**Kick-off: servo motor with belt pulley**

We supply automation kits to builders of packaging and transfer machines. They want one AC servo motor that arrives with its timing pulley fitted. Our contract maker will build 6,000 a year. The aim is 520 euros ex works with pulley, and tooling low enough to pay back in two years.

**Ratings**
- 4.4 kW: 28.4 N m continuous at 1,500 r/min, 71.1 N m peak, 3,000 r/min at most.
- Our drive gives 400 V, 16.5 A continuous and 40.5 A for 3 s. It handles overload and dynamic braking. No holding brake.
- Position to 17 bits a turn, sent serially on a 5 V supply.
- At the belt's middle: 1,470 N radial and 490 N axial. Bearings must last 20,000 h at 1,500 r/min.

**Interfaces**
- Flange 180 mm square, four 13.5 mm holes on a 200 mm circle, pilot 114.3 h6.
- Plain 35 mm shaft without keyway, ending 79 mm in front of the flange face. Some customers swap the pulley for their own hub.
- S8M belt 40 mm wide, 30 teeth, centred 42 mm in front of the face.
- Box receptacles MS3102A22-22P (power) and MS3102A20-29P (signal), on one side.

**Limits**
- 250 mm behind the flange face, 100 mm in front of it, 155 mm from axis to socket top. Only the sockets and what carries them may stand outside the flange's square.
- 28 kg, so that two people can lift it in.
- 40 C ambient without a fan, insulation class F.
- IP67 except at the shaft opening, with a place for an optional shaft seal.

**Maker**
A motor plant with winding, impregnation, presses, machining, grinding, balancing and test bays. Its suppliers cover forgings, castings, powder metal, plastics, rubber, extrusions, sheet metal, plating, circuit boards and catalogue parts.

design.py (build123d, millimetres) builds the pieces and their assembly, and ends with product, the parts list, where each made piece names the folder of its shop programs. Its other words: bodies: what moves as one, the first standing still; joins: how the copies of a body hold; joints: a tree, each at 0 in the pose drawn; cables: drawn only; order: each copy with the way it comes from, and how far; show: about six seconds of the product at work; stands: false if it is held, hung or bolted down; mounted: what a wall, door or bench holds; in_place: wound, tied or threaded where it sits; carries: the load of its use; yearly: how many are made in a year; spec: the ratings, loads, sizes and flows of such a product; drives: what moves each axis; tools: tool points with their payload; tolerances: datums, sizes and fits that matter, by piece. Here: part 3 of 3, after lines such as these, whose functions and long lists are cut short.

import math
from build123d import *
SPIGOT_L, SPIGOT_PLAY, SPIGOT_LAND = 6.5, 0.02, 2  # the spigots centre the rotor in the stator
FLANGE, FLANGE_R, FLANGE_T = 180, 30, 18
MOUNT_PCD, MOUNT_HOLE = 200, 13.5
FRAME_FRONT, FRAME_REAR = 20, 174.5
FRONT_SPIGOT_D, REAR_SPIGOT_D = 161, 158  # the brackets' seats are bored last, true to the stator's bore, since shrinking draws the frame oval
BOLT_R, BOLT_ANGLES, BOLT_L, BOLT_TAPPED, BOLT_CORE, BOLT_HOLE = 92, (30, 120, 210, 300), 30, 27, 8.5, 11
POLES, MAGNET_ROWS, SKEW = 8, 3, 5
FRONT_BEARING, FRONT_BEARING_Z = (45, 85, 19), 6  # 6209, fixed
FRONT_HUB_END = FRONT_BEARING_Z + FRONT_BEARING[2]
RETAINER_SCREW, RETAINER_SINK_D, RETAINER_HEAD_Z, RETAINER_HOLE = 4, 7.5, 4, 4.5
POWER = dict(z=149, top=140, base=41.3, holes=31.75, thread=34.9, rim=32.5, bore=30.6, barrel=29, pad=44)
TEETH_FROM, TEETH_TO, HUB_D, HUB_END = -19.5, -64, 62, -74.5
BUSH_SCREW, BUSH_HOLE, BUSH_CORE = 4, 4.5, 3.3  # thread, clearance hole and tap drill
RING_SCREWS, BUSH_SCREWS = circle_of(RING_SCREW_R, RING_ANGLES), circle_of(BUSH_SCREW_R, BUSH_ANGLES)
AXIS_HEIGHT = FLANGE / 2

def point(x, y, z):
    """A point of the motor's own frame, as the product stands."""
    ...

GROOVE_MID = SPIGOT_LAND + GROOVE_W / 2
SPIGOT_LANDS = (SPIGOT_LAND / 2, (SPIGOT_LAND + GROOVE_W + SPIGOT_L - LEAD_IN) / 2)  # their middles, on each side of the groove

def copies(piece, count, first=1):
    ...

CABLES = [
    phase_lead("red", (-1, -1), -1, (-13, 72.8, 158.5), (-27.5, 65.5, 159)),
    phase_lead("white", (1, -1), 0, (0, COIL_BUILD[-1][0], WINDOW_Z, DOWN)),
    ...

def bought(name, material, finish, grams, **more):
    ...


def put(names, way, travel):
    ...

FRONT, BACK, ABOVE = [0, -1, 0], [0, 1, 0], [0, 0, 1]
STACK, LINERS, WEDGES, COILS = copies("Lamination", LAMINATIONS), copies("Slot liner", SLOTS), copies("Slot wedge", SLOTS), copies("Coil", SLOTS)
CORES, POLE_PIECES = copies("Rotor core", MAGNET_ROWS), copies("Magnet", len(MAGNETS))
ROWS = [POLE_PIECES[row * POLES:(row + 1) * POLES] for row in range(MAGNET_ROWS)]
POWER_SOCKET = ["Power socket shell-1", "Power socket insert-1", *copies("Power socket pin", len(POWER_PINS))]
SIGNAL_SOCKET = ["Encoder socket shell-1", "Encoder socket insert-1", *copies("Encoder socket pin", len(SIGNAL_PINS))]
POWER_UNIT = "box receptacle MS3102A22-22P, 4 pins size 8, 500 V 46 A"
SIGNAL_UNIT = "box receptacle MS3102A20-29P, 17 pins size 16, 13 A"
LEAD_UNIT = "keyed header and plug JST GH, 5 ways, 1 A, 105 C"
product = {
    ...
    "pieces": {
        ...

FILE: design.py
        # Every screw goes in with thread locker but the earth screw, which has a toothed washer on each side of its terminal; bracket bolts at 20 N m, bush screws (class 12.9) at 4 N m
        "Bracket bolt": {"bought": f"ISO4762 M10x{BOLT_L}", "finish": "blackened steel"},
        "Retainer screw": {"bought": f"ISO4762 M{RETAINER_SCREW}x25", "finish": "blackened steel"},
        "Bush screw": {"bought": f"ISO4762 M{BUSH_SCREW}x16", "finish": "blackened steel"},
        "Cover screw": {"bought": "ISO4762 M4x12", "finish": "blackened steel"},
        "Encoder screw": {"bought": "ISO4762 M3x12"},
        "Pedestal screw": bought("pan head screw DIN 7985 M3 x 40", "steel", "blackened steel", 2.3, threads=[{"male": True, "d": 3, "pitch": 0.5, "from": [0, 0, 0], "to": [0, 0, -40]}]),
        "Socket screw": {"bought": "ISO7045 M3x8", "finish": "blackened steel"},
        "Socket washer": bought("small washer ISO 7092 M3, 3.2 x 6 x 0.5", "steel", "blackened steel", 0.08),
        "Earth screw": {"bought": "ISO7045 M4x8"},
        "Earth washer": bought("toothed lock washer DIN 6797 A 4.3, 8 x 0.5", "spring steel", "zinc steel", 0.1),
        "Board screw": {"bought": "ISO7045 M2.5x20"},
        "Detector screw": {"bought": "ISO7045 M2x5"},
        "Earth terminal": bought("bare ring terminal 2.5 mm2, M4", "copper, tinned", "tin", 1.2),
        "Power socket shell": bought(POWER_UNIT, "aluminium", "#3d4230 paint", 26),
        "Power socket insert": bought(POWER_UNIT, "phenolic", "#1c2030 plastic", 8),
        "Power socket pin": bought(POWER_UNIT, "brass", "silver", 2.5),
        "Encoder socket shell": bought(SIGNAL_UNIT, "aluminium", "#3d4230 paint", 22),
        "Encoder socket insert": bought(SIGNAL_UNIT, "phenolic", "#1c2030 plastic", 6),
        "Encoder socket pin": bought(SIGNAL_UNIT, "brass", "silver", 0.5),
        "Code disc": bought("glass code disc 40 x 8 x 1, ground bore, 2048 lines with index and commutation tracks", "glass", "clear", 3),
        "Light source": bought("infrared LED 3 mm with collimating lens, 850 nm, 20 mA, 125 C", "epoxy", "clear", 0.1),
        "Photodiode array": bought("photodiode array with amplifiers for 2048 lines, optical QFN-16, 3.3 V 15 mA, 125 C", "epoxy", "black plastic", 0.05),
        "Board connector": bought("stacking connector 2 x 5, 1.27 pitch, 10 high, 1 A, 125 C", "PA6", "black plastic", 0.5),
        "Lead header": bought(LEAD_UNIT, "PA6", "white plastic", 0.2),
        "Lead plug": bought(LEAD_UNIT, "PA6", "white plastic", 0.15),
    },
    "bodies": {
        "frame": ["Frame-1"],
        "rotor": ["Shaft-1", "Rotor key-1", *CORES, *copies("Balance ring", 2), *POLE_PIECES, "Magnet band-1", "Front bearing inner ring-1", "Rear bearing inner ring-1", "Shaft circlip-1",
                  "Pulley-1", *copies("Pulley flange", 2), "Taper bush-1", *copies("Bush screw", len(BUSH_SCREWS)),
                  "Coupling disc-1", "Encoder shaft-1", *copies("Encoder bearing inner ring", 2), "Encoder shim-1", "Encoder circlip-1", "Code disc-1"],
    },
    "joins": [
        *[[a, b, "glue"] for a, b in zip(STACK, STACK[1:])],  # bonding varnish
        *[[sheet, "Frame-1", "press"] for sheet in STACK],  # the frame is shrunk on
        ["Lead grommet-1", "Frame-1", "press"],
        ["End insulator-1", STACK[0], "glue"], ["End insulator-2", STACK[-1], "glue"],  # impregnating varnish
        *[pair for liner, wedge in zip(LINERS, WEDGES) for pair in ([liner, STACK[0], "glue"], [wedge, liner, "glue"])],
        *[[coil, f"End insulator-{k}", "tie"] for coil in COILS for k in (1, 2)],
        ["Front bearing liner-1", "Front bracket-1", "press"], ["Rear bearing liner-1", "Rear bracket-1", "press"],  # knurled, so that they hold when hot
        *[[pin, "Frame-1", "press"] for pin in copies("Dowel", 2)],
        *[[ring, "Shaft-1", "press"] for ring in (*CORES, *copies("Balance ring", 2), "Front bearing inner ring-1", "Rear bearing inner ring-1")],
        *[[piece, core, "glue"] for core, row in zip(CORES, ROWS) for piece in row],
        ["Magnet band-1", POLE_PIECES[0], "tie"], ["Magnet band-1", POLE_PIECES[2 * POLES], "tie"],  # it is wound over all the magnets
        *[[flange, "Pulley-1", "stake"] for flange in copies("Pulley flange", 2)],
        ["Taper bush-1", "Shaft-1", "press"],  # a friction clamp: six screws draw the slit bush into the pulley's taper, which closes it on the shaft
        *[[ring, "Encoder shaft-1", "press"] for ring in copies("Encoder bearing inner ring", 2)],
        *[[ring, "Encoder housing-1", "glue"] for ring in copies("Encoder bearing outer ring", 2)],  # retaining compound, which cures while the wave washer preloads them
        *[[pin, "Encoder housing-1", "press"] for pin in copies("Detector dowel", 2)],
        ["Code disc-1", "Encoder shaft-1", "glue"],
        ["Photodiode array-1", "Detector board-1", "solder"], ["Board connector-1", "Detector board-1", "solder"],
        ["Light source-1", "Main board-1", "solder"], ["Lead header-1", "Main board-1", "solder"],
        ["Rating plate-1", "Frame-1", "glue"], ["Plate film-1", "Rating plate-1", "glue"],
    ],
    "joints": [{"name": "shaft", "type": "hinge", "on": "frame", "moves": "rotor", "at": point(0, 0, FRONT_HUB_END - FRONT_BEARING[2] / 2), "axis": FRONT}],
    "drives": [{"joint": "shaft", "by": ["Coil-1", "Magnet-1"], "rated": 28.4, "peak": 71.1, "speed": 3000 * 6, "brake": False}],  # all coils and magnets drive it
    "tools": [{"on": "Pulley-1", "at": point(0, 0, (TEETH_FROM + TEETH_TO) / 2), "payload_kg": 150}],  # no weight hangs here: this is the allowed belt pull of 1470 N

    # Rails; the drive stands in its own cabinet with the fuses and the overload trip, and its contactor and dynamic brake stop the motor:
    #   three-phase 400 V, 16.5 A rated and 40.5 A peak for 3 s, from the drive: power socket pins A, B, C (46 A) -> red, white and black leads, 2.5 mm2 FEP
    #     -> first coils of U, V, W -> three jumpers a phase, which put its four coils in parallel -> two star links at each three neighbouring coils
    #   earth: power socket pin D -> green lead -> ring terminal between toothed washers on the frame's bare seat -> milled faces and screws -> brackets, pedestal, cover and socket shells
    #   5 V, 150 mA at most, from the drive: encoder socket pins H, G -> red and black cores -> lead plug -> main board (3.3 V regulator, light source)
    #   3.3 V, 90 mA, from that regulator: processor, clock and line driver, and by the board connector the detector board
    #     the position returns by RS-485 on the blue and white cores to pins C, D; the green core takes the shield to J
    "cables": CABLES,
    "order": [
        {"group": "stator", "steps": [
            {"put": STACK[:1]}, *[put(sheet, BACK, 5) for sheet in STACK[1:]],
            put(LINERS, BACK, 115), put("End insulator-1", FRONT, 15), put("End insulator-2", BACK, 15),
            *[{"put": [coil], "in_place": "wound"} for coil in COILS], put(WEDGES, BACK, 125)]},
        {"group": "front end", "steps": [
            {"put": ["Front bracket-1"]}, put("Front bearing liner-1", BACK, 25), put(["Front bearing inner ring-1", "Front bearing outer ring-1"], BACK, 25),
            put("Bearing retainer-1", BACK, 10), put(copies("Retainer screw", 4), FRONT, 35), put("Front O-ring-1", BACK, 10)]},
        {"group": "rotor", "steps": [
            {"put": ["Shaft-1"]}, put("Balance ring-1", BACK, 145), put("Rotor key-1", ABOVE, 25),
            *[step for core, row in zip(CORES, ROWS) for step in (put(core, BACK, 140), put(row, BACK, 40))],
            put("Balance ring-2", BACK, 35), {"put": ["Magnet band-1"], "in_place": "wound"},
            put(["Rear bearing inner ring-1", "Rear bearing outer ring-1"], BACK, 25), put("@front end", FRONT, 115), put("Shaft circlip-1", FRONT, 90)]},
        {"group": "rear end", "steps": [{"put": ["Rear bracket-1"]}, put("Rear bearing liner-1", FRONT, 25), put("Wave washer-1", FRONT, 25), put("Rear O-ring-1", FRONT, 20)]},
        {"group": "detector", "steps": [{"put": ["Detector board-1"]}, put(["Photodiode array-1", "Board connector-1"], BACK, 10)]},
        {"group": "electronics", "steps": [{"put": ["Main board-1"]}, put("Light source-1", FRONT, 10), put(["Lead header-1", "Lead plug-1"], BACK, 10)]},
        {"group": "encoder", "steps": [
            {"put": ["Encoder housing-1"]}, put(["Encoder bearing inner ring-2", "Encoder bearing outer ring-2"], BACK, 15), put(copies("Detector dowel", 2), BACK, 10),
            put("@detector", BACK, 10), put(copies("Detector screw", 2), BACK, 15), put("Encoder shaft-1", BACK, 35),
            put("Encoder wave washer-1", FRONT, 15), put(["Encoder bearing inner ring-1", "Encoder bearing outer ring-1"], FRONT, 15),
            put("Encoder shim-1", FRONT, 10), put("Encoder circlip-1", FRONT, 10),
            put("Code disc-1", BACK, 15),  # on the turning spindle its track is pushed true within 0.002, under a camera, and the glue is cured by light
            put("Dust ring-1", BACK, 15), put("@electronics", BACK, 10), put(copies("Board screw", 3), BACK, 25)]},
        {"group": "pulley", "steps": [{"put": ["Pulley-1"]}, put("Pulley flange-1", BACK, 10), put("Pulley flange-2", FRONT, 15)]},
        {"put": ["Frame-1"]}, put("@stator", FRONT, 150),  # the hot frame takes it down to the shoulder; within 2 degrees, a tooth stands under the window
        # Once cold, the frame goes back to the lathe with its stator, for its rear face and the brackets' seats
        put("Lead grommet-1", ABOVE, 15), put("Dowel-1", FRONT, 10), put("Dowel-2", BACK, 10),
        put("@rotor", FRONT, 165), put(copies("Bracket bolt", 4), FRONT, 45),
        put("@rear end", BACK, 30), put(copies("Bracket bolt", 4, 5), BACK, 35),
        put("Earth washer-1", ABOVE, 10), put("Earth terminal-1", ABOVE, 10), put("Earth washer-2", ABOVE, 10), put("Earth screw-1", ABOVE, 15),
        put("Pedestal gasket-1", ABOVE, 10), put("Pedestal-1", ABOVE, 10),
        put("Power socket gasket-1", ABOVE, 10), put(POWER_SOCKET, ABOVE, 15), put(copies("Socket washer", 4), ABOVE, 25), put(copies("Pedestal screw", 4), ABOVE, 45),
        put("Coupling disc-1", BACK, 25), put("@encoder", BACK, 20), put(copies("Encoder screw", 3), BACK, 25),  # the lead-ins take up 15 degrees between tongue and slot
        put("Cover gasket-1", BACK, 40), put("Encoder cover-1", BACK, 45), put(copies("Cover screw", 4), BACK, 55),
        put("Encoder socket gasket-1", ABOVE, 10), put(SIGNAL_SOCKET, ABOVE, 15), put(copies("Socket washer", 4, 5), ABOVE, 25), put(copies("Socket screw", 4), ABOVE, 30),
        # Phasing: the closed motor is turned on the test stand, and the angle from its U-phase voltage to the disc's tracks is written to the encoder's flash
        put("Rating plate-1", ABOVE, 10), put("Plate film-1", ABOVE, 10),
        put("@pulley", FRONT, 65), put("Taper bush-1", FRONT, 55), put(copies("Bush screw", len(BUSH_SCREWS)), FRONT, 25),
    ],
    "show": [{"move": {"shaft": 90}, "seconds": 0.8}, {"move": {"shaft": -90}, "seconds": 1.2}, {"move": {"shaft": 720}, "seconds": 2.5, "steady": True}, {"move": {"shaft": 0}, "seconds": 1.5}],
    "stands": False,
    "mounted": ["Front bracket-1"],  # bolted to a machine, whose belt guard covers the pulley
    "carries": [{"on": ["Pulley-1"], "newtons": 1470}],
    "tolerances": {  # the spigots and their seats
        "Frame": {"features": [{"at": [0, -r, z], "size": "JS6", "position": 0.04} for r, z in
                               ((FRONT_SPIGOT_D / 2, FRAME_FRONT + GROOVE_MID), (REAR_SPIGOT_D / 2, FRAME_REAR - GROOVE_MID))]},
        "Front bracket": {"features": [{"at": [0, (FRONT_SPIGOT_D - SPIGOT_PLAY) / 2, FRAME_FRONT + z], "size": "js6"} for z in SPIGOT_LANDS]},
        "Rear bracket": {"features": [{"at": [0, (REAR_SPIGOT_D - SPIGOT_PLAY) / 2, FRAME_REAR - z], "size": "js6"} for z in SPIGOT_LANDS]},
    },
    "spec": {
        "grams": 24500,  # 23 kg for the motor, and an estimated 1.5 kg for the pulley set
        "size": [FLANGE, None, AXIS_HEIGHT + POWER["top"]],
        "volts": 400, "watts": 4400,
        "mates": [["Front bracket-1", f"PCD {MOUNT_PCD}"]],
        "loads": [{"on": "Pulley-1", "newtons": 1470, "way": [0, 0, -1]}, {"on": "Pulley-1", "newtons": 490, "way": BACK}, {"joint": "shaft", "newton_metres": 71.1}],
    },
}
